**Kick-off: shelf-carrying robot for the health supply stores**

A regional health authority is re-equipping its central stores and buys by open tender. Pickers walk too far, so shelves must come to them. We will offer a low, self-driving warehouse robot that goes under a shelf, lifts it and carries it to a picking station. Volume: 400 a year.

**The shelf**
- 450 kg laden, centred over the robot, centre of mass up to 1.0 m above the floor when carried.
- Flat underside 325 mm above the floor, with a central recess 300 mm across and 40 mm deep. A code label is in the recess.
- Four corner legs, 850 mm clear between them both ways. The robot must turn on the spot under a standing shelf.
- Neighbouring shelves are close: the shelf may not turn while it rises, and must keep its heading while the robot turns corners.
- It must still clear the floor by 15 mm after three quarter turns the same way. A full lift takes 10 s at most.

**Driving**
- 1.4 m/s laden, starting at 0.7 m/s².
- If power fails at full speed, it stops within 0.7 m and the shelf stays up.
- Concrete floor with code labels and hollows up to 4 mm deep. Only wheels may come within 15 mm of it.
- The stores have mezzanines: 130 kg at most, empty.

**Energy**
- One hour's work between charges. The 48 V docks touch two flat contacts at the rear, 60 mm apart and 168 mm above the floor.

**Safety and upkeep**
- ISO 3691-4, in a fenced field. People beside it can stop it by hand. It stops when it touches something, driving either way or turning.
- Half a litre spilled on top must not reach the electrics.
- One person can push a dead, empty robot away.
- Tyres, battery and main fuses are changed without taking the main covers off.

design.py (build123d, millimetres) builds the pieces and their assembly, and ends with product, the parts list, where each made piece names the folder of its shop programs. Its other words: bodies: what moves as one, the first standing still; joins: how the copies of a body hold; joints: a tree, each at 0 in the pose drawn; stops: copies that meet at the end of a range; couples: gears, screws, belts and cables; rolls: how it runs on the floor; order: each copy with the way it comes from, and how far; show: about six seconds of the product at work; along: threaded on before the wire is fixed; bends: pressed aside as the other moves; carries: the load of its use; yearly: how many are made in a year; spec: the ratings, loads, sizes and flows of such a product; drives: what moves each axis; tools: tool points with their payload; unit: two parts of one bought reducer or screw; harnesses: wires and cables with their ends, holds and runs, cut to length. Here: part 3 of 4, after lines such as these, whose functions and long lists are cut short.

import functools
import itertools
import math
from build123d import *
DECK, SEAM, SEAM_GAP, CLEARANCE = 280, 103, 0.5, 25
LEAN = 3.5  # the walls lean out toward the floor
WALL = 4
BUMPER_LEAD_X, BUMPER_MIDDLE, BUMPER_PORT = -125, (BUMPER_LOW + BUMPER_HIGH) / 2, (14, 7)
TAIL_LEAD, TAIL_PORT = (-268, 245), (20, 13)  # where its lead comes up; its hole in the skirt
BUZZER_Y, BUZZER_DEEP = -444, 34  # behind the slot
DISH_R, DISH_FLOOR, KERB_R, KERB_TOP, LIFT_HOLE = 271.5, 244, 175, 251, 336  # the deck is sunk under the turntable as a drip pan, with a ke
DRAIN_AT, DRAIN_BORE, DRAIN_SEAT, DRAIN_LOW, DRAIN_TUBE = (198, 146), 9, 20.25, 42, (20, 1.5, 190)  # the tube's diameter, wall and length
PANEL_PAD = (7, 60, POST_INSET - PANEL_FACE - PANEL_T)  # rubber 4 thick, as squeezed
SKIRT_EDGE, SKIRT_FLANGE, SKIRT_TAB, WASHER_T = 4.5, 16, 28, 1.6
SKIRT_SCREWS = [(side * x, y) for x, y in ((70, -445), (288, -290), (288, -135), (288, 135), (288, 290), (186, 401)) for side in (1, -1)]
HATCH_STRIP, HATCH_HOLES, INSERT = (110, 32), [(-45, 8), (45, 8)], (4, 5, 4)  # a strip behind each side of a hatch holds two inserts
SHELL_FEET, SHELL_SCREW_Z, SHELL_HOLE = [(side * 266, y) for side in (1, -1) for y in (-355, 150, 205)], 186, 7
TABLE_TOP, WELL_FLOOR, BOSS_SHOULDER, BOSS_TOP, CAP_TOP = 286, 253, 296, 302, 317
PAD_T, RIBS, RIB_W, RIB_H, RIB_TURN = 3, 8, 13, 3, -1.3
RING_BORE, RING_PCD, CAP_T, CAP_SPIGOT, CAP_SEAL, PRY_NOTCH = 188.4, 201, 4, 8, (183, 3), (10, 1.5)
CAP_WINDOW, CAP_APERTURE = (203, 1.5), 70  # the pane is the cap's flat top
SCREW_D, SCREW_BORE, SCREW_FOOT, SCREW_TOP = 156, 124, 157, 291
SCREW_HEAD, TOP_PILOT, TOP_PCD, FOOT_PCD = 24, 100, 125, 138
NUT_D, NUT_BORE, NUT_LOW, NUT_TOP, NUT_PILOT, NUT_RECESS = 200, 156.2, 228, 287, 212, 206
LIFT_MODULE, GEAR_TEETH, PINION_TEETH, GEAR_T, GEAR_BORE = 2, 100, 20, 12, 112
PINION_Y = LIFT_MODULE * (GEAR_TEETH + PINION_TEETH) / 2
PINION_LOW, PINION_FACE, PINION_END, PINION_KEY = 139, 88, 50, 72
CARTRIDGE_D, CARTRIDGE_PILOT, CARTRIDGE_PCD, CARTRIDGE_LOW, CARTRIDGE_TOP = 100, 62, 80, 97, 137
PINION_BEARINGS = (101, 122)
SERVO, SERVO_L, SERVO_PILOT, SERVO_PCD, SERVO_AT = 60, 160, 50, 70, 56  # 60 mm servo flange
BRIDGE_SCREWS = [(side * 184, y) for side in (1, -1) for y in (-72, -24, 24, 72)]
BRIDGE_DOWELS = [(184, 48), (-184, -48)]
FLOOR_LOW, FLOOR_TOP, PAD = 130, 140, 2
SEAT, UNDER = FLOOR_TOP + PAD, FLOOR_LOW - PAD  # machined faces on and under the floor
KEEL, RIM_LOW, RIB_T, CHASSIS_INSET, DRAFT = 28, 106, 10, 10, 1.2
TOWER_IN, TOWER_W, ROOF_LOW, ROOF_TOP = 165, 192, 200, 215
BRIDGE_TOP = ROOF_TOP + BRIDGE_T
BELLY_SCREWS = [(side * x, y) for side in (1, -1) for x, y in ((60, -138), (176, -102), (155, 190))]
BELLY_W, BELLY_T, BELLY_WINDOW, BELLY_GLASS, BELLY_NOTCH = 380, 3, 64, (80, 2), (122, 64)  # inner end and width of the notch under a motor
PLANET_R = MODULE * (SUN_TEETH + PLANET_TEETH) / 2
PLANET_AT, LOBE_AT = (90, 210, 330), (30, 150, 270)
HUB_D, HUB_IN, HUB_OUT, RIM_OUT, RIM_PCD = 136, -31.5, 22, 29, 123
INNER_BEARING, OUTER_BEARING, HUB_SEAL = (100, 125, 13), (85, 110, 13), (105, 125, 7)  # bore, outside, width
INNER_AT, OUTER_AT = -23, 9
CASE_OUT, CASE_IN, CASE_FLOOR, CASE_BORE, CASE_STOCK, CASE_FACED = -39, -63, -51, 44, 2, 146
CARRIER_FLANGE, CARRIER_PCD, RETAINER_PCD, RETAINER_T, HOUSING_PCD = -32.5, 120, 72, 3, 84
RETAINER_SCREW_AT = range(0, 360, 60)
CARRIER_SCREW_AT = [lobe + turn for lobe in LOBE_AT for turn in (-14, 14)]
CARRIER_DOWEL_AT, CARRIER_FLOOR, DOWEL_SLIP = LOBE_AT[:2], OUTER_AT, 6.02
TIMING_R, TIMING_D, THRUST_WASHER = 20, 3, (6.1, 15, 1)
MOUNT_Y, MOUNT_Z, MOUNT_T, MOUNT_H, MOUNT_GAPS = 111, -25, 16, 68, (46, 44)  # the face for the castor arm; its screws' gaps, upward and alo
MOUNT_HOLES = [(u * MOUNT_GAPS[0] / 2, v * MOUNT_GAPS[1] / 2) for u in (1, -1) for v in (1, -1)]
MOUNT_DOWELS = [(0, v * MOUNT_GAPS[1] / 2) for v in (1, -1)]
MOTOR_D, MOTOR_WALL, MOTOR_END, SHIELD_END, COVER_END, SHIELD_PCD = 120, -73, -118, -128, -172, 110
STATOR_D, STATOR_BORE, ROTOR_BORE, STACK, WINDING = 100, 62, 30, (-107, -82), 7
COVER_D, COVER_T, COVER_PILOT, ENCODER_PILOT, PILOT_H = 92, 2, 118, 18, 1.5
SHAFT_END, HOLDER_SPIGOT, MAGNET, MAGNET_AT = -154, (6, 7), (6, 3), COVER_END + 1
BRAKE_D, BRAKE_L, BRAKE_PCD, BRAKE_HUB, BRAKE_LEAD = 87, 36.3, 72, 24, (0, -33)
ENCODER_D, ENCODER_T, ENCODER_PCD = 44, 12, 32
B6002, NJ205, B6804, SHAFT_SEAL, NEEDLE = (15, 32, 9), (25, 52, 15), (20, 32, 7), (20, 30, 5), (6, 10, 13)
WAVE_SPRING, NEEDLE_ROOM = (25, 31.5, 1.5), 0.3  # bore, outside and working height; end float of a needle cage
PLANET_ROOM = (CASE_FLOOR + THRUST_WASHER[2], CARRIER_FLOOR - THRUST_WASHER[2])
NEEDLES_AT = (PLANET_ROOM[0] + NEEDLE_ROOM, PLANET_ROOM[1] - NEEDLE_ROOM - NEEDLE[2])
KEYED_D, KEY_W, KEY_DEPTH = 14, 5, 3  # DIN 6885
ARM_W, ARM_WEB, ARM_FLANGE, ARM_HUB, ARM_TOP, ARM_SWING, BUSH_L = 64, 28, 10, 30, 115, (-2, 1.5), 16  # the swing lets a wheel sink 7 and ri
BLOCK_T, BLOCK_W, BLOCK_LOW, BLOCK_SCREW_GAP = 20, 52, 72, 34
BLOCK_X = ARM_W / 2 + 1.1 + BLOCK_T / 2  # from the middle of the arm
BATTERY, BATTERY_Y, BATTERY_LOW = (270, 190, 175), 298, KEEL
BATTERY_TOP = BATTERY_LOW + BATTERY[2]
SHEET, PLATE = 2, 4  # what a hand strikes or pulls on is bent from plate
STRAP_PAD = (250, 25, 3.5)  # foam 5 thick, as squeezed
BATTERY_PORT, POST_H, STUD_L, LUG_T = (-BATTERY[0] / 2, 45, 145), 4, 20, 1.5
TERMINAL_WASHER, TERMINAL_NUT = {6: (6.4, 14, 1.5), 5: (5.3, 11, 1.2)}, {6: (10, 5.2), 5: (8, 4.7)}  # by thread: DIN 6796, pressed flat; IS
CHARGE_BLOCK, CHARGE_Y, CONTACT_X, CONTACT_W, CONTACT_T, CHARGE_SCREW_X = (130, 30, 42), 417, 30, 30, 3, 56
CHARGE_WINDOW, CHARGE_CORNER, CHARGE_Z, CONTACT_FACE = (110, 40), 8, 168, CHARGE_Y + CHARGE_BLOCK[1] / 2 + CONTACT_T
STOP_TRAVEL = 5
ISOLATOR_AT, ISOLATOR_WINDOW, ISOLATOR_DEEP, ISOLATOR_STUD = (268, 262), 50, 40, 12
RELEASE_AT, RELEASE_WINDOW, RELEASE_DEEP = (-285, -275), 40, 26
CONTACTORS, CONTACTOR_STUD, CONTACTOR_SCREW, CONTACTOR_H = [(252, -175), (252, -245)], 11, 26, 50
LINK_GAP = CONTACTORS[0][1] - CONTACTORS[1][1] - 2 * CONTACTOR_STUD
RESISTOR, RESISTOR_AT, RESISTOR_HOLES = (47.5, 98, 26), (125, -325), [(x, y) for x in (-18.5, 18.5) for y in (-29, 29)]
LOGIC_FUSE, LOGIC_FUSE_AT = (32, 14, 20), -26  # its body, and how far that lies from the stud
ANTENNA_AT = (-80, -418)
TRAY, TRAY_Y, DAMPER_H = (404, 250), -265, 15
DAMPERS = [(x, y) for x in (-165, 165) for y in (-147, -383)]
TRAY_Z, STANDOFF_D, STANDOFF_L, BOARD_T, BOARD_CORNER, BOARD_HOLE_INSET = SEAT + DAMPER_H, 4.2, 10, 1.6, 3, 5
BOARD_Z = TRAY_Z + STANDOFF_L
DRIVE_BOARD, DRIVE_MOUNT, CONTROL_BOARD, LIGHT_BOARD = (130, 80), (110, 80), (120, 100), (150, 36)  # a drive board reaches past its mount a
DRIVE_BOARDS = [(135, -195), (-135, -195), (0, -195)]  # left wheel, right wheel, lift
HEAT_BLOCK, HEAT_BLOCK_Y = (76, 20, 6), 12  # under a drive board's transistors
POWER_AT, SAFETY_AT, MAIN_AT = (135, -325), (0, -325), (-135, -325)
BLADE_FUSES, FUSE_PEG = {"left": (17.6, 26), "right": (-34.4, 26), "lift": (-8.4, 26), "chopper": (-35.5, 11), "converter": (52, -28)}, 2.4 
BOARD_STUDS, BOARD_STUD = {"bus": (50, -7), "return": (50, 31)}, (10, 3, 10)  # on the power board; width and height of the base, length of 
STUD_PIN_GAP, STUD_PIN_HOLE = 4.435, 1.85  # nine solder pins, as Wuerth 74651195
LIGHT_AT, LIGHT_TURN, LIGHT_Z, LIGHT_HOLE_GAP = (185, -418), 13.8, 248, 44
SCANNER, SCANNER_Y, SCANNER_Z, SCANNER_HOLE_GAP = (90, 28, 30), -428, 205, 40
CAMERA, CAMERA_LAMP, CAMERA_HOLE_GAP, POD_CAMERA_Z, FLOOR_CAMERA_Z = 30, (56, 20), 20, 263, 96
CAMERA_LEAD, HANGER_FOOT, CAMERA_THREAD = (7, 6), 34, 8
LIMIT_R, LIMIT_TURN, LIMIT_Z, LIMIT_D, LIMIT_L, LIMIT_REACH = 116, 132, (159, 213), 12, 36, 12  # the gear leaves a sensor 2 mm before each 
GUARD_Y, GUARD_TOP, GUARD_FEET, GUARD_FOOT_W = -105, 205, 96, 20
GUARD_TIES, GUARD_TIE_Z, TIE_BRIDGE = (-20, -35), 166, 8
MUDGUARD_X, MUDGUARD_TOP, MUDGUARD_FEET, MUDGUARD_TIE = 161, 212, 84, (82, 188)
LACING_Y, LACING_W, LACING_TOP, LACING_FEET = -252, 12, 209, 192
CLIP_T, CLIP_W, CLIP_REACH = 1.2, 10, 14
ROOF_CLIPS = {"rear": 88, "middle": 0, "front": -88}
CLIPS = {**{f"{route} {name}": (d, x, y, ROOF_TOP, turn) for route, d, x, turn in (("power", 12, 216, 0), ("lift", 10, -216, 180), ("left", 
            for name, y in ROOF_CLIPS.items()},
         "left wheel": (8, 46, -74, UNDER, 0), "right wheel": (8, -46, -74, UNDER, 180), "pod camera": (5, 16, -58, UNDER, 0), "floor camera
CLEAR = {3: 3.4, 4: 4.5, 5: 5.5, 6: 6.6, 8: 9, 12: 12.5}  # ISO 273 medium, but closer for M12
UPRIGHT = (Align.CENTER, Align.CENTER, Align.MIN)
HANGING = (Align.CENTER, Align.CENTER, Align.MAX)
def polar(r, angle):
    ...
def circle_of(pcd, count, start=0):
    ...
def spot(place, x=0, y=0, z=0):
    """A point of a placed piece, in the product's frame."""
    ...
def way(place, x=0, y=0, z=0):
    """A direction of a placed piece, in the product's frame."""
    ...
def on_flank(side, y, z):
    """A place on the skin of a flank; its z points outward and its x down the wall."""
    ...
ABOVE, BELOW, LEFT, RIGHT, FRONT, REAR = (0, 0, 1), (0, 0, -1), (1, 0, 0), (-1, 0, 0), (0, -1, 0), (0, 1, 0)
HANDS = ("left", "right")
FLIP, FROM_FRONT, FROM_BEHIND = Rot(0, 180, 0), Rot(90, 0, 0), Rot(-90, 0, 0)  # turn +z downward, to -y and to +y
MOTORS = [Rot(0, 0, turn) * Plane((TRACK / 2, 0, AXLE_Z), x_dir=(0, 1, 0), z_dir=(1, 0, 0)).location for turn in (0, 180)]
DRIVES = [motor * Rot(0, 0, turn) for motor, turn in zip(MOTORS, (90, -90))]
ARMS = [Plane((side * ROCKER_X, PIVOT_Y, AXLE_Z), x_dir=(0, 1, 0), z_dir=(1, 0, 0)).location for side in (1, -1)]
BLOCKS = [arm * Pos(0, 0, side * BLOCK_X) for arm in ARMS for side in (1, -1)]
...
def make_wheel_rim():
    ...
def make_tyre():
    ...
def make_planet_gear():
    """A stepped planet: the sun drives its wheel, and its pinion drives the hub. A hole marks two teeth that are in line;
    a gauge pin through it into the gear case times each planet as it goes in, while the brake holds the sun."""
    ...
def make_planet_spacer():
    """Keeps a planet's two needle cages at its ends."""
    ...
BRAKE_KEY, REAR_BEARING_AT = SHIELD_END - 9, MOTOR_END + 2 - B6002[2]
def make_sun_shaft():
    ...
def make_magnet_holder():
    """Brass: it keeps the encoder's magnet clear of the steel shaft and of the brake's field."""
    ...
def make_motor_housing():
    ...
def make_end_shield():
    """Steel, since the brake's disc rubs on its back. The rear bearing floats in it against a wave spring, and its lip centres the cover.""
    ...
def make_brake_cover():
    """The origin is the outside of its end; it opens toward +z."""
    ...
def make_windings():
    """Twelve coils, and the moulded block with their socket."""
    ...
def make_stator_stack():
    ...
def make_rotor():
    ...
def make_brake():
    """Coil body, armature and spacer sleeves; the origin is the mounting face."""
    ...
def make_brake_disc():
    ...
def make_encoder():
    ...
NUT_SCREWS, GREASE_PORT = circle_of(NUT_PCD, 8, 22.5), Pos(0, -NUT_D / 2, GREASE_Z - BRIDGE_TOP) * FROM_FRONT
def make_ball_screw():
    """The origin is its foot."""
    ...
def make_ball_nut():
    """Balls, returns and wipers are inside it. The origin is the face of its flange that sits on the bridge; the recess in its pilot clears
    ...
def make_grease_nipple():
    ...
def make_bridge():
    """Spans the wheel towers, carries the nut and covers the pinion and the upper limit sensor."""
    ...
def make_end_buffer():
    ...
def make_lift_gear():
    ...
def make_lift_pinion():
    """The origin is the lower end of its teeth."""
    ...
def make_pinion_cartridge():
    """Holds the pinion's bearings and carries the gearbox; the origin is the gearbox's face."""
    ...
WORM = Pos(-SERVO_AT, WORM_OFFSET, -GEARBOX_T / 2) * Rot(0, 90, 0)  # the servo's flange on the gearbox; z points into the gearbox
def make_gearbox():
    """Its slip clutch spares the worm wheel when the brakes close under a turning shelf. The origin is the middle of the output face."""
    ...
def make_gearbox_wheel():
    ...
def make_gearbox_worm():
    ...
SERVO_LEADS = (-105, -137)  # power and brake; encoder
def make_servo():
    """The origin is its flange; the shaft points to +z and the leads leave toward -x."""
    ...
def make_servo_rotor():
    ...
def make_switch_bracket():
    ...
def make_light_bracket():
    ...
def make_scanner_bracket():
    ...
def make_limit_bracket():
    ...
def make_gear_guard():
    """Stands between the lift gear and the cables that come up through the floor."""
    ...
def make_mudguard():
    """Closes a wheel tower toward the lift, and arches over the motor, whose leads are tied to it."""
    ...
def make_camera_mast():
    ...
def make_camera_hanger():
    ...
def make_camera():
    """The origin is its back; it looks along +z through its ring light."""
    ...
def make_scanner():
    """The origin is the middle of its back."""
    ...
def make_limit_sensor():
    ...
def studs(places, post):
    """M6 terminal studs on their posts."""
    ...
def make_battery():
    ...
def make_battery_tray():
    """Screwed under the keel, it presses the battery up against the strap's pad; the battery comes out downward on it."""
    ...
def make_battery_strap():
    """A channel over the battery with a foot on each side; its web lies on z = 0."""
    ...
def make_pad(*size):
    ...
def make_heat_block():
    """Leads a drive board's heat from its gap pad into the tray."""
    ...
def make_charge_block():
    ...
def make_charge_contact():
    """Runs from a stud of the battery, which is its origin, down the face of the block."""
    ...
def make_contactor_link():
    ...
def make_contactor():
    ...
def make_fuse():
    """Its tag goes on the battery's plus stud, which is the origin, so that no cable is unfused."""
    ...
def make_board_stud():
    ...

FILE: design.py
def make_terminal_boot(d, stud):
    """Pushed onto the end of a stud, it covers nut and washer, and its hood the lug. The origin is under the washer."""
    nut, top = TERMINAL_WASHER[d][2] + TERMINAL_NUT[d][1], stud - 1
    with BuildPart() as boot:
        Box(3 * d, 13, 8, align=(Align.MIN, Align.CENTER, Align.MIN))
        fillet(boot.edges().filter_by(Axis.X).group_by(Axis.Z)[-1], 3)
        revolve(section([(0, 0), (1.5 * d, 0), (1.5 * d, top + 1.5, 2), (0, top + 1.5)]))
        revolve(section([(0, 0), (1.25 * d, 0), (1.25 * d, nut), (d / 2, nut), (d / 2, top), (0, top)]), mode=Mode.SUBTRACT)
        Box(3 * d, 10, nut, align=(Align.MIN, Align.CENTER, Align.MIN), mode=Mode.SUBTRACT)
    return boot.part


def make_logic_fuse():
    """Blade fuse in a holder whose tag goes on a terminal stud, which is the origin."""
    with BuildPart() as fuse:
        with BuildSketch():
            SlotCenterPoint((LOGIC_FUSE_AT / 2, 0), (0, 0), 12)
        extrude(amount=LUG_T)
        with BuildSketch():
            with Locations((LOGIC_FUSE_AT, 0)):
                RectangleRounded(*LOGIC_FUSE[:2], 3)
        extrude(amount=LOGIC_FUSE[2])
        Hole(6.4 / 2)
    return fuse.part


def make_resistor():
    wide, long, high = RESISTOR
    with BuildPart() as resistor:
        Box(wide, long, PLATE, align=UPRIGHT)
        Box(27, long, high, align=UPRIGHT)
        with Locations((0, 0, high)):
            with GridLocations(5, 0, 5, 1):
                Box(2, long, 4, mode=Mode.SUBTRACT)
        with Locations(*RESISTOR_HOLES):
            Hole(CLEAR[4] / 2)
    return resistor.part


def make_antenna():
    with BuildPart() as antenna:
        revolve(section([(0, 0), (15, 0), (15, 10, 2), (5, 10), (4, 70, 1.5), (0, 70)]))
    return antenna.part


def make_stop_body():
    """The origin of the switches' parts is the face of their bracket."""
    with BuildPart() as body:
        revolve(section([(0, -13), (11, -13), (11, 0), (14.75, 0), (14.75, 11, 1), (9.15, 11), (9.15, 10.2 - STOP_TRAVEL), (0, 10.2 - STOP_TRAVEL)]))
    return body.part


def make_stop_head():
    with BuildPart() as head:
        revolve(section([(0, 10.2), (9, 10.2), (9, 20), (20, 20, 1), (20, 39), (0, 39)]))
        fillet(head.edges().group_by(Axis.Z)[-1], 9.5)
    return head.part


def make_stop_contacts():
    with BuildPart() as contacts:
        with Locations((0, 0, -13)):
            Box(29.5, 29.5, 6, align=HANGING)
            with GridLocations(10, 0, 2, 1):
                Box(9.7, 38, 34, align=HANGING)
    return contacts.part


def make_panel_nut():
    with BuildPart() as nut:
        revolve(ring(22, 29, -SHEET, -SHEET - 6))
        with PolarLocations(14.5, 12):
            Hole(1.45)
    return nut.part


def make_buzzer():
    with BuildPart() as buzzer:
        revolve(section([(0, -BUZZER_DEEP), (9.5, -BUZZER_DEEP, 1), (9.5, -13), (11, -13), (11, 0), (14.5, 0), (14.5, 14, 2), (0, 14)]))
        with Locations(*[(x, y, 14) for x, y in circle_of(12, 6)]):
            Hole(1.5, 3)
    return buzzer.part


def make_release_socket():
    """A hand-held 24 V pack plugged in here lifts both wheel brakes, so that a dead robot can be pushed."""
    with BuildPart() as body:
        revolve(section([(0, -RELEASE_DEEP), (9.5, -RELEASE_DEEP, 1), (9.5, -13), (11, -13), (11, 0), (14.5, 0), (14.5, 4, 1), (10, 4), (10, 16, 1), (7.5, 16), (7.5, 4), (0, 4)]))
        with Locations((3, 0, 4), (-3, 0, 4)):
            Cylinder(1, 9, align=UPRIGHT)
    return body.part


def make_isolator():
    """It goes in from behind, and its nut is in front."""
    with BuildPart() as isolator:
        revolve(section([(0, POST_H - ISOLATOR_DEEP), (22, POST_H - ISOLATOR_DEEP, 2), (22, -PLATE), (11, -PLATE), (11, 10), (6.1, 10), (6.1, -4), (0, -4)]))
        add([FLIP * stud for stud in studs([(ISOLATOR_STUD, 0), (-ISOLATOR_STUD, 0)], ISOLATOR_DEEP)])
    return isolator.part


def make_isolator_key():
    with BuildPart() as key:
        revolve(section([(0, -4), (6, -4), (6, 10.1), (11, 10.1), (11, 15), (0, 15)]))
        extrude(Plane.YZ * rounded([(-19, 12, 2), (19, 12, 2), (19, 29, 6), (-19, 29, 6)]), amount=3, both=True)
    return key.part


def board_holes(size):
    return [(x * (size[0] / 2 - BOARD_HOLE_INSET), y * (size[1] / 2 - BOARD_HOLE_INSET)) for x in (1, -1) for y in (1, -1)]


LIGHT_HOLES = [(side * LIGHT_HOLE_GAP / 2, 0) for side in (1, -1)]

BOARD_POSTS = [(x + u, y + v) for places, size in ((DRIVE_BOARDS, DRIVE_MOUNT), ((POWER_AT, SAFETY_AT, MAIN_AT), CONTROL_BOARD)) for x, y in places for u, v in board_holes(size)]
BAR_POSTS = [(side * LACING_FEET, LACING_Y) for side in (1, -1)]
STANDOFFS = BOARD_POSTS + BAR_POSTS


def bare_board(size, holes):
    with BuildPart() as board:
        with BuildSketch():
            RectangleRounded(*size, BOARD_CORNER)
        extrude(amount=BOARD_T)
        with Locations(*holes):
            Hole(3.2 / 2)
    return board.part


def make_drive_board():
    return bare_board(DRIVE_BOARD, board_holes(DRIVE_MOUNT))


def make_power_board():
    with BuildPart() as board:
        add(bare_board(CONTROL_BOARD, board_holes(CONTROL_BOARD)))
        with Locations(*BLADE_FUSES.values()):
            Hole(FUSE_PEG / 2)
        with Locations(*BOARD_STUDS.values()):
            with GridLocations(STUD_PIN_GAP, STUD_PIN_GAP, 3, 3):
                Hole(STUD_PIN_HOLE / 2)
    return board.part


def make_safety_board():
    return bare_board(CONTROL_BOARD, board_holes(CONTROL_BOARD))


def make_main_board():
    return bare_board(CONTROL_BOARD, board_holes(CONTROL_BOARD))


def make_light_board():
    return bare_board(LIGHT_BOARD, LIGHT_HOLES)


def make_electronics_tray():
    with BuildPart() as tray:
        with BuildSketch():
            RectangleRounded(*TRAY, 6)
        extrude(amount=SHEET)
        for places, d in ((DAMPERS, CLEAR[4]), (STANDOFFS, STANDOFF_D)):
            with Locations(*[(x, y - TRAY_Y) for x, y in places]):
                Hole(d / 2)
    return tray.part


def make_lacing_bar():
    """The cables that cross the tray are tied to it."""
    half = [(LACING_FEET - 11, LACING_TOP - BOARD_Z - PLATE / 2), (LACING_FEET - 11, PLATE / 2), (LACING_FEET + 7, PLATE / 2)]
    with BuildPart() as bar:
        extrude(Plane.XZ * strip([(-x, z) for x, z in half[::-1]] + half, PLATE), amount=LACING_W / 2, both=True)
        with GridLocations(2 * LACING_FEET, 0, 2, 1):
            Hole(CLEAR[3] / 2)
    return bar.part


def make_damper_stud():
    with BuildPart() as plate:
        revolve(section([(0, -10), (2, -10, 0.4), (2, 0), (7.2, 0), (7.2, 1.5), (0, 1.5)]))
    return plate.part


def make_damper():
    with BuildPart() as rubber:
        revolve(ring(0, 15, DAMPER_H - 1.5, 1.5))
    return rubber.part


def make_clip(d):
    """P-clip round a bundle of this diameter, which runs along y."""
    with BuildPart() as clip:
        with BuildSketch(Plane.XZ):
            Rectangle(CLIP_REACH + 5, 2 * CLIP_T, align=(Align.MIN, Align.MIN))
            with Locations((0, d / 2 + CLIP_T)):
                Circle(d / 2 + CLIP_T)
                Circle(d / 2, mode=Mode.SUBTRACT)
        extrude(amount=CLIP_W / 2, both=True)
        with Locations((CLIP_REACH, 0)):
            Hole(CLEAR[4] / 2)
    return clip.part


# ---------------------------------------------------------------- standard parts

CAP_HEAD = {3: (5.5, 2.5), 4: (7, 3), 5: (8.5, 4), 6: (10, 5), 8: (13, 6)}  # ISO 4762: head, key
FLAT_KEY = {3: 2, 4: 2.5, 5: 3, 6: 4}  # ISO 10642 and ISO 7380


def socketed(corners, key, depth):
    """A turned screw with a hexagon socket in its top."""
    with BuildPart() as screw:
        revolve(section(corners))
        with BuildSketch(Plane.XY.offset(corners[-1][1])):
            RegularPolygon(key / 2, 6, major_radius=False)
        extrude(amount=-depth, mode=Mode.SUBTRACT)
    return screw.part


def make_cap_screw(d, length):
    head, key = CAP_HEAD[d]
    return socketed([(0, -length), (d / 2, -length, d / 10), (d / 2, 0), (head / 2, 0), (head / 2, d, d / 10), (0, d)], key, 0.55 * d)


def make_flat_screw(d, length):
    return socketed([(0, -length), (d / 2, -length, d / 10), (d / 2, -0.62 * d), (1.12 * d, 0), (0, 0)], FLAT_KEY[d], 0.44 * d)


def make_button_screw(d, length):
    with BuildPart() as screw:
        add(socketed([(0, -length), (d / 2, -length, d / 10), (d / 2, 0), (0.875 * d, 0), (0.875 * d, 0.55 * d), (0, 0.55 * d)], FLAT_KEY[d], 0.35 * d))
        fillet(screw.edges().filter_by(GeomType.CIRCLE).sort_by(Axis.Z)[-1], 0.47 * d)
    return screw.part


def make_nut(d, flats, high):
    with BuildPart() as nut:
        with BuildSketch():
            RegularPolygon(flats / 2, 6, major_radius=False)
        extrude(amount=high)
        revolve(section([(d / 2, 0), (0.6 * flats, 0, min(flats / 12, high / 3)), (0.6 * flats, high, min(flats / 12, high / 3)), (d / 2, high)]), mode=Mode.INTERSECT)
    return nut.part


def make_clinch_nut():
    with BuildPart() as nut:
        revolve(section([(3, -0.9), (8.7 / 2, -0.9), (8.7 / 2, 0), (5.5, 0), (5.5, 4), (3, 4)]))
    return nut.part


def make_insert():
    bore, outside, long = INSERT
    with BuildPart() as insert:
        revolve(ring(bore, outside, 0, -long))
    return insert.part


def make_round(bore, outside, high, edge=None):
    """Pin, magnet, washer, standoff or needle bearing."""
    with BuildPart() as part:
        revolve(ring(bore, outside, high, edge=edge))
    return part.part


def make_key(length):
    with BuildPart() as key:
        extrude(keyseat(length, 0), amount=KEY_W)
    return key.part


def make_inner_ring(bore, outside, width):
    return make_round(bore, bore + 0.32 * (outside - bore), width)


def make_outer_ring(bore, outside, width):
    return make_round(bore + 0.32 * (outside - bore) + 0.6, outside, width, 0.3)


def thin_ring(size, low, high):
    """One ring of a thin-section bearing, between two shares of its section, with the balls' groove."""
    bore, outside, width = size
    with BuildPart() as race:
        revolve(ring(bore + low * (outside - bore), bore + high * (outside - bore), width, edge=0.5))
        with Locations((0, 0, width / 2)):
            Torus((bore + outside) / 4, (outside - bore) / 8, mode=Mode.SUBTRACT)
    return race.part


def make_thin_inner_ring(bore, outside, width):
    with BuildPart() as inner:
        add(thin_ring((bore, outside, width), 0, 0.35))
        with Locations((0, 0, width / 2)):
            Torus((bore + outside) / 4 - 0.1, (outside - bore) / 8)  # the row of balls
    return inner.part


def make_thin_outer_ring(*size):
    return thin_ring(size, 0.65, 1)


def make_shaft_seal(bore, outside, width):
    r, wall = bore / 2, (outside - bore) / 2
    with BuildPart() as seal:
        revolve(section([(r + a * wall, b * width) for a, b in ((0.93, 0), (1, 0.1), (1, 1), (0.72, 1), (0.72, 0.3), (0.32, 0.3), (0.32, 0.95), (0.2, 0.95), (0, 0.72), (0.2, 0.3), (0.2, 0))]))
    return seal.part


if __name__ == "__main__":
    SIDES, UP = (1, -1), lambda z: Pos(0, 0, z)
    dowel = make_round(0, 6, 20, 0.6)
    planets = [drive * Pos(polar(PLANET_R, a)) * Rot(0, 0, a) for drive in DRIVES for a in PLANET_AT]
    shell_brackets = [Pos(x, y, SEAT) * Rot(0, 0, 180 * (x < 0)) for x, y in SHELL_FEET]
    pivots = [arm * turn for arm in ARMS for turn in (Pos(), FLIP)]
    mounts = [drive * Pos(0, MOUNT_Y, MOUNT_Z) * FROM_BEHIND for drive in DRIVES]

    def each(piece, *groups):
        """A copy of the piece for each way to pick one place from every group."""
        return [functools.reduce(Location.__mul__, places) * piece for places in itertools.product(*groups)]

    def at(points, z, turn=Pos()):
        return [Pos(x, y, z) * turn for x, y in points]

    def clips(d):
        return [place for name, place in CLIP_PLACES.items() if CLIPS[name][0] == d]

    assembly = Compound(children=[
        Pos() * make_chassis(),  # Chassis-1
        Pos() * make_shell(),  # Shell-1
        Pos() * make_skirt(),  # Skirt-1
        Pos() * make_rear_skirt(),  # Rear skirt-1
        Pos() * make_tail_edge(),  # Tail edge-1
        FLANK_HATCHES[0] * UP(-WALL) * make_left_cover(),  # Left cover-1
        FLANK_HATCHES[1] * UP(-WALL) * make_right_cover(),  # Right cover-1
        Pos() * make_tail_cover(),  # Tail cover-1
        *each(make_hatch_strip(), HATCH_STRIPS),  # Hatch strip
        *each(make_insert(), HATCH_STRIPS, at(HATCH_HOLES, WALL)),  # Hatch insert
        *each(make_button_screw(4, 8), HATCH_EDGES, at(HATCH_HOLES, 0)),  # Hatch screw
        Pos() * make_front_panel(),  # Front panel-1
        Pos() * make_left_lens(),  # Left lens-1
        Pos() * make_right_lens(),  # Right lens-1
        Pos() * make_bumper_strip(),  # Bumper strip-1
        *each(make_shell_bracket(), shell_brackets),  # Shell bracket
        *each(make_clinch_nut(), SHELL_SCREWS, [UP(-WALL - SHEET) * FLIP]),  # Clinch nut
        *each(make_cap_screw(6, 16), shell_brackets, [UP(SHEET)]),  # Foot screw
        *each(make_round(6.4, 18, WASHER_T), SHELL_SCREWS),  # Shell washer
        *each(make_button_screw(6, 16), SHELL_SCREWS, [UP(WASHER_T)]),  # Shell screw
        *each(make_pad(*PANEL_PAD), POSTS, [Rot(90 - LEAN, 0, 0) * Pos(0, 40)]),  # Panel pad
        Pos(*DRAIN_AT, DISH_FLOOR - WALL) * make_drain_spout(),  # Drain spout-1
        Pos(*DRAIN_AT, DRAIN_LOW) * make_drain_tube(),  # Drain tube-1
        *each(make_round(6.4, 12, WASHER_T), at(SKIRT_SCREWS, SEAM - WALL, FLIP)),  # Skirt washer
        *each(make_cap_screw(6, 16), at(SKIRT_SCREWS, SEAM - WALL - WASHER_T, FLIP)),  # Skirt screw
        UP(KEEL - BELLY_T) * make_belly_plate(),  # Belly plate-1
        UP(KEEL) * make_belly_window(),  # Belly window-1
        *each(make_flat_screw(4, 12), at(BELLY_SCREWS, KEEL - BELLY_T, FLIP)),  # Belly screw
        UP(SCREW_TOP) * make_turntable(),  # Turntable-1
        UP(TABLE_TOP) * Rot(0, 0, RIB_TURN) * make_load_pad(),  # Load pad-1
        UP(BOSS_TOP) * make_boss_ring(),  # Boss ring-1
        *each(make_cap_screw(4, 16), at(circle_of(RING_PCD, 4, 45), CAP_TOP - CAP_T - 5)),  # Boss screw
        UP(CAP_TOP - CAP_T) * make_cap(),  # Cap-1
        UP(CAP_TOP - CAP_WINDOW[1]) * make_round(0, *CAP_WINDOW),  # Cap window-1
        UP(CAP_TOP - CAP_T - CAP_SPIGOT / 2) * make_cap_seal(),  # Cap seal-1
        *each(make_cap_screw(8, 25), at(circle_of(TOP_PCD, 8), BOSS_TOP)),  # Turntable screw
        *each(dowel, at([TOP_DOWEL], SCREW_TOP - 10) + at([FOOT_DOWEL], SCREW_FOOT - 10) + at(BRIDGE_DOWELS, ROOF_TOP - 10)),  # Dowel
        UP(SCREW_FOOT) * make_ball_screw(),  # Ball screw-1
        UP(BRIDGE_TOP) * make_ball_nut(),  # Ball nut-1
        UP(BRIDGE_TOP) * GREASE_PORT * make_grease_nipple(),  # Grease nipple-1
        *each(make_end_buffer(), [UP(SCREW_FOOT), UP(NUT_TOP)]),  # End buffer
        UP(ROOF_TOP) * make_bridge(),  # Bridge-1
        *each(make_cap_screw(8, 25), at(NUT_SCREWS, ROOF_TOP, FLIP)),  # Flange screw
        *each(make_cap_screw(8, 30), at(BRIDGE_SCREWS, BRIDGE_TOP)),  # Bridge screw
        UP(SCREW_FOOT - GEAR_T) * make_lift_gear(),  # Lift gear-1
        *each(make_cap_screw(6, 20), at(circle_of(FOOT_PCD, 6), SCREW_FOOT - GEAR_T + 7, FLIP)),  # Gear screw
        PINION * UP(PINION_LOW) * make_lift_pinion(),  # Lift pinion-1
        PINION * UP(PINION_KEY) * make_key(32),  # Pinion key-1
        PINION * UP(PINION_BEARINGS[0] - 1.2) * make_circlip(23.9, 1.2, 3, 4.4),  # Pinion circlip-1
        *each(make_inner_ring(*NJ205), [PINION], map(UP, PINION_BEARINGS)),  # Pinion bearing inner
        *each(make_outer_ring(*NJ205), [PINION], map(UP, PINION_BEARINGS)),  # Pinion bearing outer
        GEARMOTOR * make_pinion_cartridge(),  # Pinion cartridge-1
        *each(make_flat_screw(6, 25), at(CARTRIDGE_SCREWS, FLOOR_TOP)),  # Cartridge screw
        GEARMOTOR * make_gearbox(),  # Lift gearbox-1
        PINION * UP(CARTRIDGE_LOW) * make_gearbox_wheel(),  # Gearbox wheel-1
        GEARMOTOR * WORM * make_gearbox_worm(),  # Gearbox worm-1
        *each(make_cap_screw(6, 30), [Pos(0, PINION_Y)], at(circle_of(CARTRIDGE_PCD, 4, 45), UNDER - 11)),  # Gearbox screw
        GEARMOTOR * WORM * make_servo(),  # Lift motor-1
        GEARMOTOR * WORM * make_servo_rotor(),  # Lift motor rotor-1
        *each(make_cap_screw(5, 16), [GEARMOTOR * WORM], at(circle_of(SERVO_PCD, 4, 45), -7, FLIP)),  # Lift motor screw
        *each(make_gear_case(), DRIVES),  # Gear case
        *each(make_cap_screw(8, 25), mounts, at(MOUNT_HOLES, ARM_FLANGE)),  # Drive screw
        *each(dowel, mounts, at(MOUNT_DOWELS, -11)),  # Arm dowel
        *each(dowel, DRIVES, at([polar(CARRIER_PCD / 2, a) for a in CARRIER_DOWEL_AT], CASE_OUT - 14)),  # Carrier dowel
        *each(make_planet_carrier(), DRIVES),  # Planet carrier
        *each(make_flat_screw(6, 25), DRIVES, at([polar(CARRIER_PCD / 2, a) for a in CARRIER_SCREW_AT], CARRIER_FLANGE)),  # Carrier screw
        *each(make_planet_gear(), planets),  # Planet gear
        *each(make_round(*NEEDLE, 0.3), planets, map(UP, NEEDLES_AT)),  # Needle bearing
        *each(make_planet_spacer(), planets, [UP(NEEDLES_AT[0] + NEEDLE[2])]),  # Planet spacer
        *each(make_round(0, NEEDLE[0], 80, 0.6), planets, [UP(CASE_IN)]),  # Planet pin
        *each(make_round(*THRUST_WASHER), planets, [UP(CASE_FLOOR), UP(PLANET_ROOM[1])]),  # Thrust washer
        *each(make_seal_sleeve(), DRIVES),  # Seal sleeve
        *each(make_wheel_hub(), DRIVES),  # Wheel hub
        *each(make_shaft_seal(*HUB_SEAL), DRIVES, [UP(HUB_IN + 0.5)]),  # Hub seal
        *each(make_thin_inner_ring(*INNER_BEARING), DRIVES, [UP(INNER_AT)]),  # Inboard bearing inner
        *each(make_thin_outer_ring(*INNER_BEARING), DRIVES, [UP(INNER_AT)]),  # Inboard bearing outer
        *each(make_thin_inner_ring(*OUTER_BEARING), DRIVES, [UP(OUTER_AT)]),  # Outboard bearing inner
        *each(make_thin_outer_ring(*OUTER_BEARING), DRIVES, [UP(OUTER_AT)]),  # Outboard bearing outer
        *each(make_bearing_retainer(), DRIVES, [UP(HUB_OUT)]),  # Bearing retainer
        *each(make_flat_screw(4, 12), DRIVES, at([polar(RETAINER_PCD / 2, a) for a in RETAINER_SCREW_AT], HUB_OUT + RETAINER_T)),  # Retainer screw
        *each(make_wheel_rim(), DRIVES),  # Wheel rim
        *each(make_tyre(), DRIVES),  # Tyre
        *each(make_flat_screw(5, 16), DRIVES, at(circle_of(RIM_PCD, 6), RIM_OUT)),  # Rim screw
        *each(make_motor_housing(), MOTORS),  # Motor housing
        *each(make_cap_screw(6, 25), DRIVES, at([polar(HOUSING_PCD / 2, a) for a in LOBE_AT], CASE_OUT - 8.5)),  # Housing screw
        *each(make_stator_stack(), MOTORS),  # Wheel stator
        *each(make_windings(), MOTORS),  # Wheel windings
        *each(make_rotor(), DRIVES),  # Wheel rotor
        *each(make_sun_shaft(), DRIVES),  # Sun shaft
        *each(make_shaft_seal(*SHAFT_SEAL), DRIVES, [UP(CASE_IN + 3.5 - SHAFT_SEAL[2])]),  # Shaft seal
        *each(make_inner_ring(*B6804), DRIVES, [UP(MOTOR_WALL)]),  # Front bearing inner
        *each(make_outer_ring(*B6804), DRIVES, [UP(MOTOR_WALL)]),  # Front bearing outer
        *each(make_inner_ring(*B6002), DRIVES, [UP(REAR_BEARING_AT)]),  # Rear bearing inner
        *each(make_outer_ring(*B6002), DRIVES, [UP(REAR_BEARING_AT)]),  # Rear bearing outer
        *each(make_round(*WAVE_SPRING), DRIVES, [UP(REAR_BEARING_AT) * FLIP]),  # Wave washer
        *each(make_end_shield(), MOTORS),  # End shield
        *each(make_key(16), DRIVES, [UP(BRAKE_KEY)]),  # Brake key
        *each(make_brake_disc(), DRIVES, [UP(SHIELD_END) * FLIP]),  # Brake disc
        *each(make_brake(), MOTORS, [UP(SHIELD_END) * FLIP]),  # Brake
        *each(make_cap_screw(4, 45), MOTORS, at(circle_of(BRAKE_PCD, 3, 90), SHIELD_END - BRAKE_L, FLIP)),  # Brake screw
        *each(make_magnet_holder(), DRIVES),  # Magnet holder
        *each(make_round(0, *MAGNET, 0.2), DRIVES, [UP(MAGNET_AT)]),  # Encoder magnet
        *each(make_brake_cover(), MOTORS, [UP(COVER_END)]),  # Brake cover
        *each(make_cap_screw(4, 20), MOTORS, at(circle_of(SHIELD_PCD, 4, 45), SHIELD_END - COVER_T, FLIP)),  # Cover screw
        *each(make_encoder(), MOTORS, [UP(COVER_END) * FLIP]),  # Wheel encoder
        *each(make_cap_screw(3, 8), MOTORS, at(circle_of(ENCODER_PCD, 2), COVER_END + COVER_T)),  # Encoder screw
        *each(make_castor_arm(), ARMS),  # Castor arm
        *each(make_pivot_bush(), pivots, [UP(ARM_W / 2)]),  # Pivot bush
        *each(make_pivot_block(), BLOCKS),  # Pivot block
        *each(dowel, at(BLOCK_DOWELS, FLOOR_TOP, FLIP)),  # Block dowel
        *each(make_cap_screw(8, 70), at(BLOCK_SCREWS, BLOCK_LOW, FLIP)),  # Block screw
        *each(make_pivot_pin(), ARMS),  # Pivot pin
        *each(make_circlip(15.2, 1, 2.2, 3.7), pivots, [UP(BLOCK_X + BLOCK_T / 2 + 0.15)]),  # Pivot circlip
        *each(make_bump_stop(), at(BUMPS, UNDER, FLIP)),  # Bump stop
        *each(make_droop_screw(), at(DROOPS, UNDER, FLIP)),  # Droop screw
        *each(make_castor_stem(), CASTORS),  # Castor stem
        *each(make_castor_fork(), CASTORS),  # Castor fork
        *each(make_castor_wheels(), CASTORS, [Pos(*CASTOR_AXLE) * Rot(0, 90, 0)]),  # Castor wheels
        Pos(0, BATTERY_Y, BATTERY_LOW) * make_battery(),  # Battery-1
        Pos(0, BATTERY_Y, KEEL - BELLY_T) * make_battery_tray(),  # Battery tray-1
        *each(make_flat_screw(4, 12), at(TRAY_SCREWS, KEEL - BELLY_T, FLIP)),  # Tray screw
        Pos(0, BATTERY_Y, BATTERY_TOP) * make_pad(*STRAP_PAD),  # Strap pad-1
        Pos(0, BATTERY_Y, BATTERY_TOP + STRAP_PAD[2]) * make_battery_strap(),  # Battery strap-1
        *each(make_cap_screw(5, 12), at(STRAP_SCREWS, SEAT + SHEET)),  # Battery screw
        Pos(0, CHARGE_Y, SEAT) * make_charge_block(),  # Charge block-1
        *each(make_cap_screw(4, 50), at(CHARGE_SCREWS, SEAT + CHARGE_BLOCK[2])),  # Charge block screw
        *each(make_charge_contact(), [STUDS["charge plus"], STUDS["charge minus"]]),  # Charge contact
        *each(make_flat_screw(4, 12), [Pos(side * CONTACT_X, CONTACT_FACE, CHARGE_Z) * FROM_BEHIND for side in SIDES]),  # Contact screw
        STUDS["plus"] * make_fuse(),  # Main fuse-1
        *each(make_contactor(), at(CONTACTORS, SEAT)),  # Contactor
        STUDS["K1 out"] * Pos(0, -LINK_GAP / 2) * make_contactor_link(),  # Contactor link-1
        *each(make_round(*TERMINAL_WASHER[6]), [*TERMINALS, MAIN_LUG]),  # Terminal washer
        *each(make_nut(6, *TERMINAL_NUT[6]), [*TERMINALS, MAIN_LUG], [UP(TERMINAL_WASHER[6][2])]),  # Terminal nut
        *each(make_terminal_boot(6, STUD_L), TERMINALS),  # Terminal boot
        *each(make_board_stud(), BUS_STUDS.values()),  # Board stud
        *each(make_round(*TERMINAL_WASHER[5]), BUS_TERMINALS),  # Bus washer
        *each(make_nut(5, *TERMINAL_NUT[5]), BUS_TERMINALS, [UP(TERMINAL_WASHER[5][2])]),  # Bus nut
        *each(make_terminal_boot(5, BOARD_STUD[2]), BUS_TERMINALS),  # Bus boot
        LOGIC_TAP * make_logic_fuse(),  # Logic fuse-1
        Pos(*RESISTOR_AT, UNDER) * FLIP * make_resistor(),  # Braking resistor-1
        Pos(*ANTENNA_AT, FLOOR_TOP) * make_antenna(),  # Antenna-1
        *each(make_switch_bracket(), SWITCH_BRACKETS),  # Switch bracket
        *each(make_stop_body(), SWITCHES[:2]),  # Stop button body
        *each(make_stop_head(), SWITCHES[:2]),  # Stop button head
        *each(make_panel_nut(), SWITCHES[:2], [UP(SHEET - PLATE)]),  # Stop button nut

        *each(make_stop_contacts(), SWITCHES[:2]),  # Stop button contacts
        SWITCHES[2] * make_isolator(),  # Isolator-1
        SWITCHES[2] * UP(SHEET + 6) * make_panel_nut(),  # Isolator nut-1
        SWITCHES[2] * make_isolator_key(),  # Isolator key-1
        SWITCHES[3] * make_buzzer(),  # Buzzer-1
        SWITCHES[3] * UP(SHEET - PLATE) * make_panel_nut(),  # Buzzer nut-1
        SWITCHES[4] * make_release_socket(),  # Release socket-1
        SWITCHES[4] * UP(SHEET - PLATE) * make_panel_nut(),  # Release socket nut-1
        SCANNER_BRACKET * make_scanner_bracket(),  # Scanner bracket-1
        Pos(0, SCANNER_Y, SCANNER_Z) * make_scanner(),  # Obstacle scanner-1
        *each(make_cap_screw(4, 12), [Pos(side * SCANNER_HOLE_GAP / 2, SCANNER_Y + PLATE, SCANNER_Z) * FROM_BEHIND for side in SIDES]),  # Scanner screw
        LIMIT_BRACKET * make_limit_bracket(),  # Limit bracket-1
        *each(make_limit_sensor(), LIMITS, [UP(-LIMIT_REACH)]),  # Limit sensor
        *each(make_nut(LIMIT_D, 18, 6), LIMITS, [UP(-6), UP(SHEET)]),  # Sensor nut
        Pos(0, GUARD_Y, SEAT) * make_gear_guard(),  # Gear guard-1
        *each(make_mudguard(), PolarLocations(0, 2, -90), [Pos(0, MUDGUARD_X, SEAT)]),  # Mudguard
        MAST * make_camera_mast(),  # Camera mast-1
        HANGER * make_camera_hanger(),  # Camera hanger-1
        *each(make_cap_screw(4, 12), at(HANGER_SCREWS[:2], UNDER - SHEET, FLIP) + at(HANGER_SCREWS[2:] + RESISTOR_SCREWS, UNDER - PLATE, FLIP)),  # Hanger screw
        *each(make_camera(), CAMERAS),  # Camera
        *each(make_cap_screw(3, 8), [camera * Pos(side * CAMERA_HOLE_GAP / 2, CAMERA / 2 + t, CAMERA / 2) * FROM_BEHIND for camera, t in zip(CAMERAS, (PLATE, SHEET)) for side in SIDES]),  # Camera screw
        UP(FLOOR_CAMERA_Z - CAMERA - CAMERA_LAMP[1]) * make_camera_boot(),  # Camera boot-1
        *each(make_light_bracket(), LIGHT_BRACKETS),  # Light bracket
        *each(make_light_board(), LIGHTS),  # Light board
        *each(make_cap_screw(4, 12), at(BRACKET_SCREWS + GEAR_SCREWS, SEAT + SHEET) + at(SWITCH_SCREWS, SEAT + PLATE)),  # Bracket screw
        *each(make_damper(), at(DAMPERS, SEAT)),  # Damper
        *each(make_damper_stud(), at(DAMPERS, SEAT) + at(DAMPERS, TRAY_Z, FLIP)),  # Damper stud
        *each(make_nut(4, 7, 3.2), at(DAMPERS, TRAY_Z + SHEET)),  # Damper nut
        Pos(0, TRAY_Y, TRAY_Z) * make_electronics_tray(),  # Electronics tray-1
        *each(make_round(3, STANDOFF_D, STANDOFF_L), at(STANDOFFS, TRAY_Z) + [light * p for light in LIGHTS for p in at(LIGHT_HOLES, -STANDOFF_L)]),  # Standoff
        *each(make_cap_screw(3, 8), at(BOARD_POSTS, BOARD_Z + BOARD_T) + [light * p for light in LIGHTS for p in at(LIGHT_HOLES, BOARD_T)]),  # Board screw
        *each(make_drive_board(), at(DRIVE_BOARDS, BOARD_Z)),  # Drive board
        *each(make_heat_block(), at(DRIVE_BOARDS, TRAY_Z + SHEET), [Pos(0, HEAT_BLOCK_Y)]),  # Heat block
        *each(make_pad(*HEAT_BLOCK[:2], STANDOFF_L - SHEET - HEAT_BLOCK[2]), at(DRIVE_BOARDS, BOARD_Z, FLIP), [Pos(0, HEAT_BLOCK_Y)]),  # Gap pad
        Pos(*POWER_AT, BOARD_Z) * make_power_board(),  # Power board-1
        Pos(*SAFETY_AT, BOARD_Z) * make_safety_board(),  # Safety board-1
        Pos(*MAIN_AT, BOARD_Z) * make_main_board(),  # Main board-1
        Pos(0, LACING_Y, BOARD_Z) * make_lacing_bar(),  # Lacing bar-1
        *each(make_cap_screw(3, 8), at(BAR_POSTS, BOARD_Z + PLATE)),  # Lacing screw
        *each(make_clip(5), clips(5)),  # Small clip
        *each(make_clip(8), clips(8)),  # Medium clip
        *each(make_clip(10), clips(10)),  # Large clip
        *each(make_clip(12), clips(12)),  # Power clip
        *each(make_cap_screw(4, 12), CLIP_PLACES.values(), [Pos(CLIP_REACH, 0, 2 * CLIP_T)]),  # Clip screw
    ])


# ---------------------------------------------------------------- wiring
#
# 48 V pack, 60 A fuse on its plus stud, isolator: feeds the 24 V converter by a 5 A fuse on K1's stud, and through contactors K1 and K2 in series the drive bus.
# Every stud has a conical spring washer under its nut and a boot over it.
# Drive bus 48 V: two wheel drives (30 A fuses), lift drive (10 A), chopper and braking resistor (20 A), all from the power board.
# A wheel drive gives its peak torque, at 69 A in the phases, for 3 s and up to a third of full speed, so that its feed stays near 25 A.
# The lift runs only while the wheels spin the body, at under half of their speed.
# 24 V, power board, 4 A fuse: on the safety board the main board, the obstacle scanner, each contactor coil and each brake have a fuse of their own.
# The two stop loops are fed with test pulses. Cameras, lights and buzzer are behind the main board's 1 A fuse.
# Brake rail 24 V 2.2 A, safety board: K2 and the three brakes. Either stop button opens both relays, which drops contactors and brakes.
# Brake release 24 V, from outside: both wheel brakes, through diodes on their drive boards.
# 12 V and 5 V, each drive board: gate drivers, limit sensors and encoder. Bumper, tail edge and scanner go to the safety board's inputs.


def socket(board, ref, **more):
    return {"board": board, "ref": ref, **more}


def lead(on, at, out, by="lead", **more):
    return {"on": on, "by": by, "at": at, "out": out, **more}


def lug(on, stud):
    return lead(on, spot(STUDS[stud]), STUD_LOADS[stud][1], "ring M6", row=way(STUDS[stud], z=1))


def bus_lug(stud):
    return lead(f"Board stud-{list(BUS_STUDS).index(stud) + 1}", spot(BUS_STUDS[stud], z=BOARD_STUD[1]), LEFT, "ring M5", row=ABOVE)


def clip(name):
    """A clip lies open until its screw goes in."""
    d = CLIPS[name][0]
    return {"by": f"{CLIP_NAMES[d]}-{[n for n in CLIPS if CLIPS[n][0] == d].index(name) + 1}", "at": spot(CLIP_PLACES[name], z=d / 2 + CLIP_T), "along": FRONT,
            "after": f"Clip screw-{list(CLIPS).index(name) + 1}"}


def roof_clips(route):
    return {name: clip(f"{route} {name}") for name in ROOF_CLIPS}


def across_bar(x, d, along=FRONT):
    return {"tie": "Lacing bar-1", "at": (x, LACING_Y, LACING_TOP + d / 2), "along": along}


def beside_bar(x, d):
    return {"tie": "Lacing bar-1", "at": (x, LACING_Y + (LACING_W + d) / 2, LACING_TOP - d / 2), "along": LEFT}


def harness(name, ends, runs, holds=None, **more):
    return {"name": name, "after": clip("floor camera")["by"], "ends": ends, "holds": holds or {}, "runs": runs, **more}


def wires(a, b, size, cores):
    """Single wires from pin to like pin; a core is (net, colour, amps)."""
    return [[net, f"{a}.{pin}", f"{b}.{pin}", f"{size} {colour}", amps] for pin, (net, colour, amps) in enumerate(cores, 1)]


def cable(a, b, size, cores):
    return {"kind": f"{len(cores)}x{size} cable", "from": a, "to": b, "cores": [[net, str(pin), str(pin), colour, amps] for pin, (net, colour, amps) in enumerate(cores, 1)]}


def jumper(name, a, b, via, size, cores, holds=None, **cover):
    return harness(name, {"a": a, "b": b}, [{"via": ["a", *via, "b"], **cover}], holds, wires=wires("a", "b", size, cores))


def can_bus(rail, amps, high="CANH", low="CANL"):
    return [(rail, "red", amps), (high, "yellow", 0.05), ("GND", "black", amps), (low, "green", 0.05)]


def phases(amps):
    return [("U", "brown", amps), ("V", "black", amps), ("W", "grey", amps)]


CLIP_NAMES = {5: "Small clip", 8: "Medium clip", 10: "Large clip", 12: "Power clip"}
OVER_ROOF = ["rear", 89, "middle", 89, "front"]
POWER, SAFETY, MAIN, LIFT_DRIVE = "Power board-1", "Safety board-1", "Main board-1", "Drive board-3"
HEAVY, MEDIUM = "10 mm2 silicone", "AWG12 silicone"  # good for 75 A and 38 A
ENCODER_CORES = [("+5V", "brown", 0.05), ("GND", "white", 0.05), ("ENC_A", "green", 0.01), ("ENC_B", "yellow", 0.01), ("ENC_Z", "grey", 0.01), ("ENC_DATA", "pink", 0.01)]
BRAKE_CORES = [("BRAKE_PLUS", "red", 0.85), ("BRAKE", "blue", 0.85)]


def stop_cable(*nets):
    return cable("button", "loop", 0.34, [(net, colour, 0.05) for net, colour in zip(nets, ("brown", "white", "blue", "black"))])


def stop_terminals(k):
    return lead(f"Stop button contacts-{k + 1}", spot(SWITCHES[k], z=-47), way(SWITCHES[k], z=-1), "ferrule", row=way(SWITCHES[k], x=-1), pitch=5)


def wheel_harnesses(k, *lengths):
    hand, side, board, drive = HANDS[k], 1 - 2 * k, f"Drive board-{k + 1}", MOTORS[k]
    windings = lead(f"Wheel windings-{k + 1}", spot(drive, 0, STATOR_D / 2 + 15, MOTOR_END + 5.6), ABOVE, "MR60", row=REAR)
    tie = {"tie": f"Mudguard-{k + 1}", "at": (side * (MUDGUARD_X - SHEET - 4.8), -MUDGUARD_TIE[0], MUDGUARD_TIE[1]), "along": FRONT}
    return [jumper(f"{hand.title()} motor", windings, socket(board, "J2"), [115, (side * 148, -35, 200), "tie", 77], MEDIUM, phases(25), {"tie": tie}),
            harness(f"{hand.title()} brake and encoder",
                    {"encoder": lead(f"Wheel encoder-{k + 1}", spot(drive, 0, ENCODER_D / 2 - 7, COVER_END - ENCODER_T), way(drive, z=-1), "JST PH 6", row=REAR),
                     "brake": lead(f"Brake-{k + 1}", spot(drive, *BRAKE_LEAD, SHIELD_END - BRAKE_L - 10), way(drive, z=-1), "Micro-Fit 2x1", row=REAR),
                     "count": socket(board, "J5"), "release": socket(board, "J4")},
                    [["encoder", 100, (side * 44, -18, 112), "clip"], ["brake", 125, (side * 46, -18, 80), "clip", 70, (side * 46, -98, 123), "fork"],
                     ["fork", lengths[0], (side * 90 - 17, -142, 208), "count"], ["fork", lengths[1], (side * 97 + 18, -140, 198), "release"]],
                    {"clip": clip(f"{hand} wheel"), "fork": {"at": (side * 46, -124, 156), "along": ABOVE}},
                    cables=[cable("encoder", "count", "0.14 screened", ENCODER_CORES), cable("brake", "release", 0.34, BRAKE_CORES)])]


def camera_harness(k, name, via, tie_x, **holds):
    guard = {"tie": "Gear guard-1", "at": (GUARD_TIES[k], GUARD_Y - SHEET - 2.3, GUARD_TIE_Z), "along": ABOVE}
    return harness(name.capitalize(), {"camera": lead(f"Camera-{k + 1}", spot(CAMERAS[k], *CAMERA_LEAD), way(CAMERAS[k], z=-1)), "port": socket(MAIN, f"J{k + 2}", keyed="by label")},
                   [["camera", *via, "port"]], {**holds, "clip": clip(name), "guard": guard, "tie": across_bar(tie_x, 4.4, (-1, -2, 0))},
                   cables=[cable("camera", "port", "0.14 screened", can_bus("AUX_24V", 0.1, "AUX_H", "AUX_L"))])


HARNESSES = [
    jumper("Fuse to isolator", lug("Main fuse-1", "fuse"), lug("Isolator-1", "isolator in"), [190, (160, 345, 195), (205, 290, 162)], HEAVY, [("FUSED", "red", 58)]),
    harness("Main supply",
            {"isolator": lug("Isolator-1", "isolator out"), "minus": lug("Battery-1", "minus"), "k1": lug("Contactor-1", "K1 in"),
             "k2": lug("Contactor-2", "K2 out"), "bus": bus_lug("bus"), "return": bus_lug("return")},
            [["isolator", 155, *OVER_ROOF, 85, "k1"], ["minus", 315, (160, 300, 215), (185, 190, 220), "rear"], ["front", 330, (268, -145, 212), (284, -240, 186), (255, -296, 168), "return"],
             ["k2", 115, (246, -315, 190), "bus"]],
            roof_clips("power"),
            wires=[["LOGIC_48V", "isolator.1", "k1.1", f"{HEAVY} red", 58], ["+48V", "k2.1", "bus.1", f"{HEAVY} red", 55], ["GND", "minus.1", "return.1", f"{HEAVY} black", 58]]),
    harness("Converter feed", {"fuse": lead("Logic fuse-1", spot(LOGIC_TAP, LOGIC_FUSE_AT - LOGIC_FUSE[0] / 2, 0, LOGIC_FUSE[2] / 2), RIGHT), "feed": socket(POWER, "J5", keyed="by colour")},
            [["fuse", 180, (192, -200, 210), (192, -268, 224), "feed"]], wires=[["LOGIC_48V", "fuse.1", "feed.2", "1.5 mm2 silicone red", 3]], after="Logic fuse-1"),
    *(jumper(f"{name} feed", socket(POWER, f"J{k + 1}", keyed="by length"), socket(f"Drive board-{k}", "J1"), [near, "tie", far], MEDIUM,
             [("GND", "black", amps), (f"OUT{k + 1}>+48V", "red", amps)], {"tie": across_bar(x, 8, along)})
      for k, (name, amps, x, along, near, far) in enumerate((("Left", 25, 162, (1, 2, 0), 44, 67), ("Right", 25, 30, (-2, 1, 0), 90, 140), ("Lift", 7.5, 95, (-1, 1, 0), 52, 72)), 1)),
    *(jumper(f"{name} bus", socket(SAFETY, f"J{k + 1}", keyed="by length"), socket(f"Drive board-{k}", "J3"), [length, (x, LACING_Y, 197)], "AWG22", can_bus(f"BRAKE_J{k + 1}>BRAKE_24V", 0.85), cover="twisted")
      for k, (name, x, length) in enumerate((("Left", 66, 115), ("Right", -104, 180), ("Lift", -19, 80)), 1)),
    jumper("24 V link", socket(POWER, "J6"), socket(SAFETY, "J1"), [60], "AWG20", [("OUT_24V>+24V", "red", 3.2), ("PRECHARGE", "orange", 0.02), ("GND", "black", 3.2), ("V_BUS", "white", 0.01)]),
    jumper("Main link", socket(SAFETY, "J5"), socket(MAIN, "J1"), [60], "AWG22", can_bus("MAIN_24V>+24V", 0.5), cover="twisted"),
    jumper("Braking resistor", socket(POWER, "J7", keyed="by length"), lead("Braking resistor-1", (RESISTOR_AT[0], RESISTOR_AT[1] - RESISTOR[1] / 2, UNDER - RESISTOR[2] / 2), FRONT, row=LEFT, pitch=8),
           [210, (100, -365, 205), (122, -410, 165), (125, -412, 135)], "2.5 mm2 silicone", [("CHOPPER", "blue", 10), ("DUMP", "red", 10)]),
    harness("Brake release",
            {"socket": lead("Release socket-1", spot(SWITCHES[4], z=-RELEASE_DEEP), LEFT, "ferrule", row=REAR, pitch=6),
             **{hand: socket(f"Drive board-{k}", "J8", keyed="by label") for k, hand in enumerate(HANDS, 1)}},
            [{"via": via, "cover": "twisted"} for via in (["socket", 110, (-215, -250, 190), "right"], ["right", 165, (-130, -226, 196), "near", 63, "far", 95, "left"])],
            {"near": beside_bar(-50, 3), "far": beside_bar(10, 3)},
            wires=[[net, f"{a}.{pin + skip}", f"{b}.{pin}", f"AWG22 {colour}", amps] for a, skip, b, amps in (("socket", 0, "right", 1.7), ("right", 2, "left", 0.85))
                   for pin, net, colour in ((1, "RELEASE", "red"), (2, "GND", "black"))]),
    *wheel_harnesses(0, 152, 163),
    *wheel_harnesses(1, 185, 105),
    harness("Lift",
            {"motor": lead("Lift motor-1", spot(GEARMOTOR * WORM, -SERVO / 2 - 8, 0, SERVO_LEADS[0]), ABOVE, row=LEFT, pitch=2.8),
             "encoder": lead("Lift motor-1", spot(GEARMOTOR * WORM, -SERVO / 2 - 8, 0, SERVO_LEADS[1]), ABOVE),
             **{f"sensor{k}": lead(f"Limit sensor-{k}", spot(place, z=LIMIT_L - LIMIT_REACH), way(place, z=1)) for k, place in enumerate(LIMITS, 1)},
             **{end: socket(LIFT_DRIVE, ref, keyed="by label") for end, ref in (("phases", "J2"), ("release", "J4"), ("count", "J5"), ("limit1", "J6"), ("limit2", "J7"))}},
            [["motor", 180, (-165, 150, 150), (-200, 135, 212), *OVER_ROOF, 150, (-190, -135, 222), "fork", 150, (-45, -138, 196), (-10, -122, 180), "phases"],
             ["encoder", 170, (-195, 150, 150), (-212, 135, 210), "rear"], ["sensor1", 185, (-150, 140, 195), "rear"], ["sensor2", 170, (-160, 140, 212), "rear"],
             ["fork", 165, (0, -152, 205), "release"], ["fork", 95, "count"], ["fork", 75, "limit1"], ["fork", 80, "limit2"]],
            {**roof_clips("lift"), "fork": {"at": (-105, -158, 219), "along": LEFT}},
            wires=[*wires("motor", "phases", "1 mm2 silicone", phases(8)), *([net, f"motor.{pin + 3}", f"release.{pin}", f"AWG22 {colour}", 0.3] for pin, (net, colour, _) in enumerate(BRAKE_CORES, 1))],
            cables=[cable("encoder", "count", "0.14 screened", ENCODER_CORES),
                    *({**cable(f"sensor{k}", f"limit{k}", 0.14, [("+12V", "brown", 0.02), (f"LIMIT{k}", "black", 0.01), ("GND", "blue", 0.02)]), "d": 3} for k in (1, 2))]),
    harness("Left stop and coils",
            {"button": stop_terminals(0), "loop": socket(SAFETY, "J6"), "relay1": socket(SAFETY, "J8", keyed="by label"), "relay2": socket(SAFETY, "J9", keyed="by label"),
             **{f"coil{k}": lead(f"Contactor-{k}", (x - 20, y, SEAT + 34), RIGHT, row=REAR, pitch=3) for k, (x, y) in enumerate(CONTACTORS, 1)}},
            [["button", 300, (200, 255, 212), (240, 160, 232), *OVER_ROOF, 215, (245, -200, 226), "outer", 65, "inner", 100, "loop"],
             ["coil1", 105, (205, -222, 195), "outer"], ["coil2", 70, "outer"], ["inner", 110, (58, -270, 200), "relay1"], ["inner", 115, (64, -275, 200), "relay2"]],
            {**roof_clips("left"), "outer": beside_bar(176, 7), "inner": beside_bar(112, 7)},
            wires=[w for k in (1, 2)
                   for w in wires(f"relay{k}", f"coil{k}", "AWG24", [(f"COIL_{k}", "red", 0.17), ("GND", "black", 0.17), (f"BACK_{k + 1}", "white", 0.01), (f"BACK_{k + 2}", "grey", 0.01)])],
            cables=[stop_cable("PULSE_A", "LOOP_A", "PULSE_B", "LOOP_B")]),
    harness("Right stop", {"button": stop_terminals(1), "loop": socket(SAFETY, "J7")}, [["button", 130, "tie", 100, "loop"]], {"tie": beside_bar(-110, 5.2)},
            cables=[stop_cable("LOOP_A", "SAFE_A", "LOOP_B", "SAFE_B")]),
    harness("Tail edge and battery data",
            {"edge": lead("Tail edge-1", spot(on_flank(-1, TAIL_LEAD[1], BUMPER_MIDDLE)), LEFT), "input": socket(SAFETY, "J12", keyed="by label"),
             "pack": lead("Battery-1", spot(Pos(0, BATTERY_Y, BATTERY_LOW), *BATTERY_PORT), RIGHT, "M8 3"), "data": socket(MAIN, "J4")},
            [["edge", 335, (*TAIL_LEAD, 80), (*TAIL_LEAD, 140), (-272, 190, 208), *OVER_ROOF, 220, (-225, -190, 234), "outer", 140, (-110, -285, 205), "input"],
             ["pack", 320, (-215, 290, 195), (-245, 190, 212), "rear"], ["outer", 80, "data"]],
            {**roof_clips("right"), "outer": across_bar(-165, 7, (1, -2, 0))},
            cables=[cable("edge", "input", 0.25, [("TAIL", "brown", 0.01), ("GND", "blue", 0.01)]), cable("pack", "data", "0.14 screened", can_bus("", 0.05, "AUX_H", "AUX_L")[1:])]),
    camera_harness(0, "pod camera", [74, "mast", 125, (7, 2, 134), (11, -28, 116), "clip", 100, (3, -90, 124), (-14, -107, 140), "guard", 181, (-46, -140, 198), (-62, -200, 210), "tie", 57], -72,
                   mast={"tie": "Camera mast-1", "at": (CAMERA_LEAD[0], CAMERA / 2 - 2.3, 190), "along": BELOW}),
    camera_harness(1, "floor camera", [105, "clip", 72, (-23, -104, 128), (-32, -111, 146), "guard", 180, (-56, -140, 198), (-72, -200, 210), "tie", 57], -90),
    harness("Obstacle scanner", {"scanner": lead("Obstacle scanner-1", (36, SCANNER_Y, SCANNER_Z), REAR), "input": socket(SAFETY, "J11")}, [["scanner", 76, "input"]],
            cables=[cable("scanner", "input", 0.34, [("SCAN_24V", "brown", 0.13), ("CLEAR_A", "white", 0.01), ("GND", "blue", 0.13), ("CLEAR_B", "black", 0.01)])]),
